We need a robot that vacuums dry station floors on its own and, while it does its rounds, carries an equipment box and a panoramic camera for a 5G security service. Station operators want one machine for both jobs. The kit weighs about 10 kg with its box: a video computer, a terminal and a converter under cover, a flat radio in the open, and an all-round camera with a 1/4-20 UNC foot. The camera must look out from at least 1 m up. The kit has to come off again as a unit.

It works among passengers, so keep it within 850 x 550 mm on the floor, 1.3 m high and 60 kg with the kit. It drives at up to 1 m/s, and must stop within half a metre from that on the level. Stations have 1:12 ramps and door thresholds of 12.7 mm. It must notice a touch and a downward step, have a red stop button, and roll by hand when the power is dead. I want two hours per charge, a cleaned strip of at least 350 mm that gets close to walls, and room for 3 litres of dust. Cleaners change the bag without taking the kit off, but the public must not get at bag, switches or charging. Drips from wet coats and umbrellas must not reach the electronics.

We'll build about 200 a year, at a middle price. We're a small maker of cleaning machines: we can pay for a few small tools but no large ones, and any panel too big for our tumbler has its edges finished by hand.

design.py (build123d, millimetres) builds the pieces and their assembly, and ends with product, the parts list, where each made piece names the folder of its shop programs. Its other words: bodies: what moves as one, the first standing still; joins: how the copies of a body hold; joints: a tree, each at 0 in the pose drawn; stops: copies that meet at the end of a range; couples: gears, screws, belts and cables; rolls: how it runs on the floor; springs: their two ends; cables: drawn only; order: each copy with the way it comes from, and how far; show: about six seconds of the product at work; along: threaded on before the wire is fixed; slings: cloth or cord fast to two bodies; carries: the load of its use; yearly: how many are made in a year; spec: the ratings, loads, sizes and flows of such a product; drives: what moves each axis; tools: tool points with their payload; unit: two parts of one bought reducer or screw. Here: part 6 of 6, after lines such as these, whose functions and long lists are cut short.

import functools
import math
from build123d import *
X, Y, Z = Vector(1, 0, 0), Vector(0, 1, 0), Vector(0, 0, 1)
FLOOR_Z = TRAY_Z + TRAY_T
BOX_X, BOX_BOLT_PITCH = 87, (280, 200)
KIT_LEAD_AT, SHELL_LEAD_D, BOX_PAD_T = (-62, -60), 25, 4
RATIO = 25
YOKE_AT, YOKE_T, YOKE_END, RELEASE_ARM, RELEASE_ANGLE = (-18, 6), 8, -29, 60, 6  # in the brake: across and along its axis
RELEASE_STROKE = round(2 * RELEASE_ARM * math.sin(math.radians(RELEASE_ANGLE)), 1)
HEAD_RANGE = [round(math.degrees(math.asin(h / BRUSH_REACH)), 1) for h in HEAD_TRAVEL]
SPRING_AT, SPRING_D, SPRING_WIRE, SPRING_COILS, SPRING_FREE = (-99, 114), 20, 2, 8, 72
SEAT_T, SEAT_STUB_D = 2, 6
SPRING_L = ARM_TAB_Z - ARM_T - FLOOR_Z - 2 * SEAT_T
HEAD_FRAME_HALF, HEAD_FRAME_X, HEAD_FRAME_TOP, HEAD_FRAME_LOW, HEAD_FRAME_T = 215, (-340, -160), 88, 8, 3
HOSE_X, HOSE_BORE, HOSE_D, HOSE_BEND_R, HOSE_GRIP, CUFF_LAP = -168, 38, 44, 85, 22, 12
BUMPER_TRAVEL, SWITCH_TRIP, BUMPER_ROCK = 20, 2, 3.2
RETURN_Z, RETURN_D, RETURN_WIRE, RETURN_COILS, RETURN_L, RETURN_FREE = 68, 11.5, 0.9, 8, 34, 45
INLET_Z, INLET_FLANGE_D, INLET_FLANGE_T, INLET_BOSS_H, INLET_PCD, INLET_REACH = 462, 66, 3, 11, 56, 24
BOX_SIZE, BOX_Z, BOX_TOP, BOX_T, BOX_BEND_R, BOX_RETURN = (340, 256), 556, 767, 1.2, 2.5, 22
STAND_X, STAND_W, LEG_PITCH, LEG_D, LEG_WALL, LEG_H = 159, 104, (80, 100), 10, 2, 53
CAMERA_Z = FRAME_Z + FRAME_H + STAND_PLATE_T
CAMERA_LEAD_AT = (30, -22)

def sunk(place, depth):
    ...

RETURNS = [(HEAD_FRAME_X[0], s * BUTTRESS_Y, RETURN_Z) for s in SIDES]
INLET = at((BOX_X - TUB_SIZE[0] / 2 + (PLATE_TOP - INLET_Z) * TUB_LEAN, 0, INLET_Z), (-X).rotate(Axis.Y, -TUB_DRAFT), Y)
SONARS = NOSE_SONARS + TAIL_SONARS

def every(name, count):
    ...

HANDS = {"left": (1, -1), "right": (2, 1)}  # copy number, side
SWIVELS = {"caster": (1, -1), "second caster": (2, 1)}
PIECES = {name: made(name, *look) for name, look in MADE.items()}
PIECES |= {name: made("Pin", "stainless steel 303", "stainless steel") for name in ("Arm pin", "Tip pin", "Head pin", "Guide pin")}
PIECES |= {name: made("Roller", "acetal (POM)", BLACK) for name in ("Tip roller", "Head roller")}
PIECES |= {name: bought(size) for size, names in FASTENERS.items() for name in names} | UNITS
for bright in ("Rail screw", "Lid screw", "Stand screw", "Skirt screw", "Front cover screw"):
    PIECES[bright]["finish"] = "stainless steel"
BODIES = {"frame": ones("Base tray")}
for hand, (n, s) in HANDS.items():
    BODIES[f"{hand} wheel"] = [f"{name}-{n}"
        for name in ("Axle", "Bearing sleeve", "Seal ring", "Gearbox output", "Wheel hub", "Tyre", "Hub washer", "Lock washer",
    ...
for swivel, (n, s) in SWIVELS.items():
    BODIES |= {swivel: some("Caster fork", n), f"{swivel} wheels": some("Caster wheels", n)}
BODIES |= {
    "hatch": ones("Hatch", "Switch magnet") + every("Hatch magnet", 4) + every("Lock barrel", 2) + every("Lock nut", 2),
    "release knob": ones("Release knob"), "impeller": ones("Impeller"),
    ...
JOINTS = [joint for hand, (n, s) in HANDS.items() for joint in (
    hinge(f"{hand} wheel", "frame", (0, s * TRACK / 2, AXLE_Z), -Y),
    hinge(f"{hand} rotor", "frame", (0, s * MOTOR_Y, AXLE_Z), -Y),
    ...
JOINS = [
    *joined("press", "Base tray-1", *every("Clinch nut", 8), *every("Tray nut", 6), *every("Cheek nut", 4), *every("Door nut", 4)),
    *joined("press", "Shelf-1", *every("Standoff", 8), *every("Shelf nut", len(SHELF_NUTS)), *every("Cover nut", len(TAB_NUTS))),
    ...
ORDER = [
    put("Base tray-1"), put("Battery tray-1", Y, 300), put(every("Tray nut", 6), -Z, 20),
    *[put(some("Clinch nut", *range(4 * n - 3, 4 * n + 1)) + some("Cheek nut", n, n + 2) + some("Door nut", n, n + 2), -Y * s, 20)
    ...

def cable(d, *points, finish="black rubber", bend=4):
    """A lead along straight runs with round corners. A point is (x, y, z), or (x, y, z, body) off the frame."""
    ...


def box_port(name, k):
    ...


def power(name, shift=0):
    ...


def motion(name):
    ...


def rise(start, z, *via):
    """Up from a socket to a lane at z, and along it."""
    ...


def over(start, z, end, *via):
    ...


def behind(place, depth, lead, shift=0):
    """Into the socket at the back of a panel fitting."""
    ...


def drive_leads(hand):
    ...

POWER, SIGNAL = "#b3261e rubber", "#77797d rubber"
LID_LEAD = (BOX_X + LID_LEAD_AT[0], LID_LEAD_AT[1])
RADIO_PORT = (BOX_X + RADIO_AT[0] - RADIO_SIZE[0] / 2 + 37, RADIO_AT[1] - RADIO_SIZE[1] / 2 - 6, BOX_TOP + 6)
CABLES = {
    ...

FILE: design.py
    "right front sonar": cable(2.5, *rise(motion("sonar 2"), 300, (-218, -30), (-222, 30)), *behind(SONARS[1], 16, 22), finish=SIGNAL),
    **drive_leads("left"), **drive_leads("right"),
    "kit supply": cable(4.5, *rise(power("kit"), 294, (-30, -100), KIT_LEAD_AT),
        *rise(box_port("converter", 0), 636, KIT_LEAD_AT)[::-1], finish=POWER),
    "video supply": cable(4, *over(box_port("converter", 1), 648, box_port("video", 0), (20, -50))),
    "terminal supply": cable(4, *over(box_port("converter", 2), 745, box_port("terminal", 2))),
    "video link": cable(4, *rise(box_port("video", 1), 652, (28, -10)), *rise(box_port("terminal", 1), 752, (28, -10))[::-1],
        finish=SIGNAL),
    # The lid's three leads each have a loop in the box, so that they are plugged with the lid lifted off
    "camera": cable(5, *rise(box_port("video", 3), 646, (236, -40), (236, 70)), (236, 70, 724), (236, LID_LEAD[1] + 2, 724),
        *[(LID_LEAD[0] + 3, LID_LEAD[1] + 2, z) for z in (724, 830)],
        (STAND_X + CAMERA_LEAD_AT[0], CAMERA_LEAD_AT[1], 890), (STAND_X + CAMERA_LEAD_AT[0], CAMERA_LEAD_AT[1], CAMERA_Z + 2)),
    "radio a": cable(3.5, *rise(box_port("terminal", 0), 735, (20, -47), (20, 40), (LID_LEAD[0] - 3, 40), (LID_LEAD[0] - 3, LID_LEAD[1] + 2)),
        (LID_LEAD[0] - 3, LID_LEAD[1] + 2, 788), (150, -58, 800), (118, -76, 788), (95, -88, 773), (45, -87, 773), RADIO_PORT),
    "radio b": cable(3.5, *rise(box_port("terminal", 3), 737, (181, -90), (20, -90)), (20, -90, 690), (LID_LEAD[0] - 1, -90, 690),
        (LID_LEAD[0] - 1, -90, 737), (LID_LEAD[0] - 1, LID_LEAD[1] - 3.5, 737),
        (LID_LEAD[0] - 1, LID_LEAD[1] - 3.5, 786), (158, -62, 782), (130, -84, 771), (92, -93, 770), (45, -91, 771), RADIO_PORT),
}

product = {
    "name": "Station patrol robot on an autonomous vacuum base",
    "yearly": 200,
    "pieces": PIECES,
    "bodies": BODIES,
    "joins": JOINS,
    "joints": JOINTS,
    "stops": [{"joint": "head", "at": end, "between": ["Left arm-1", "Rubber buffer-1"]} for end in HEAD_RANGE] + [
        {"joint": "bumper", "at": 0, "between": ["Bumper carrier-1", "Guide pin-1"]},
        {"joint": "bumper", "at": BUMPER_TRAVEL, "between": ["Buttress-1", "Head frame-1"]},
    ] + [{"joint": "release knob", "at": end, "between": ["Release knob-1", "Release barrel-1"]} for end in (0, RELEASE_STROKE)],
    "couples": [{"follows": f"{hand} rotor", "drive": f"{hand} wheel", "ratio": RATIO,
        "between": [f"Wheel rotor-{n}", f"Gearbox output-{n}"], "unit": True} for hand, (n, s) in HANDS.items()] + [
        {"follows": "brush rotor", "drive": "brush", "between": ["Motor pulley-1", "Brush pulley-1"], "belt": "Belt-1"},
    ] + [{"follows": f"{hand} release", "drive": "release knob", "ratio": RELEASE_ANGLE / RELEASE_STROKE, "cable": True}
        for hand in HANDS],
    "springs": [spring for n, s in HANDS.values() for spring in (
        {"copy": f"Balance spring-{n}", "from": ["frame", [SPRING_AT[0], s * SPRING_AT[1], FLOOR_Z + SEAT_T]],
            "to": ["head", [SPRING_AT[0], s * SPRING_AT[1], FLOOR_Z + SEAT_T + SPRING_L]]},
        {"copy": f"Bumper spring-{n}", "from": ["head", list(RETURNS[n - 1])],
            "to": ["bumper", list(Vector(RETURNS[n - 1]) - X * RETURN_L)]},
    )],
    "slings": [["Hose-1", "frame", "head"]],  # the limp hose is fast to both, and folds as the head floats
    "drives": [{"joint": f"{hand} wheel", "by": [f"Wheel stator-{n}", f"Wheel rotor-{n}"], "rated": 4, "peak": 11, "speed": 720,
        "brake": True} for hand, (n, s) in HANDS.items()] + [
        {"joint": "brush", "by": ["Brush motor-1", "Brush rotor-1"], "rated": 0.38, "peak": 0.8, "speed": 7200},
        {"joint": "impeller", "by": ["Blower-1", "Impeller-1"], "rated": 0.1, "peak": 0.15, "speed": 108000},
    ],
    "tools": [{"on": "Deck plate-1", "at": [BOX_X, 0, BOX_Z], "payload_kg": 10}],
    "rolls": {"along": [-1, 0, 0],
        "wheels": [["left wheel", "Tyre-1"], ["right wheel", "Tyre-2"], ["caster wheels", "Caster wheels-1"],
        ["second caster wheels", "Caster wheels-2"], ["left head roller", "Head roller-1"], ["right head roller", "Head roller-2"]]},
    "cables": list(CABLES.values()),
    "order": ORDER,
    "show": [
        {"move": {"roll": 700, "brush": 2160, "impeller": 3600}, "seconds": 2.5, "steady": True},
        {"move": {"bumper": BUMPER_TRAVEL, "brush": 2520, "impeller": 4320}, "seconds": 0.5},
        {"move": {"roll": 300, "bumper": 0, **dict.fromkeys(SWIVELS, 180), "head": HEAD_RANGE[1], "brush": 3240, "impeller": 5760},
            "seconds": 1.5},
        {"move": {"roll": 800, **dict.fromkeys(SWIVELS, 360), "head": 0, "brush": 4680, "impeller": 7920}, "seconds": 1.8},
    ],
    "carries": [{"on": every("Deck spacer", 4), "newtons": 100}],
    "spec": {
        "grams": 50000, "size": [733, 476, 1041], "volts": 24, "watts": 280, "run_hours": 2, "mates": [["Panoramic camera-1", "1/4-20"]],
        "flows": [{"of": "air", "bar": 0.1, "in": [HOSE_X, 0, HEAD_FRAME_TOP - INLET_REACH], "out": list(sunk(INLET, INLET_REACH).position),
            "bore": 34}],
    },
}
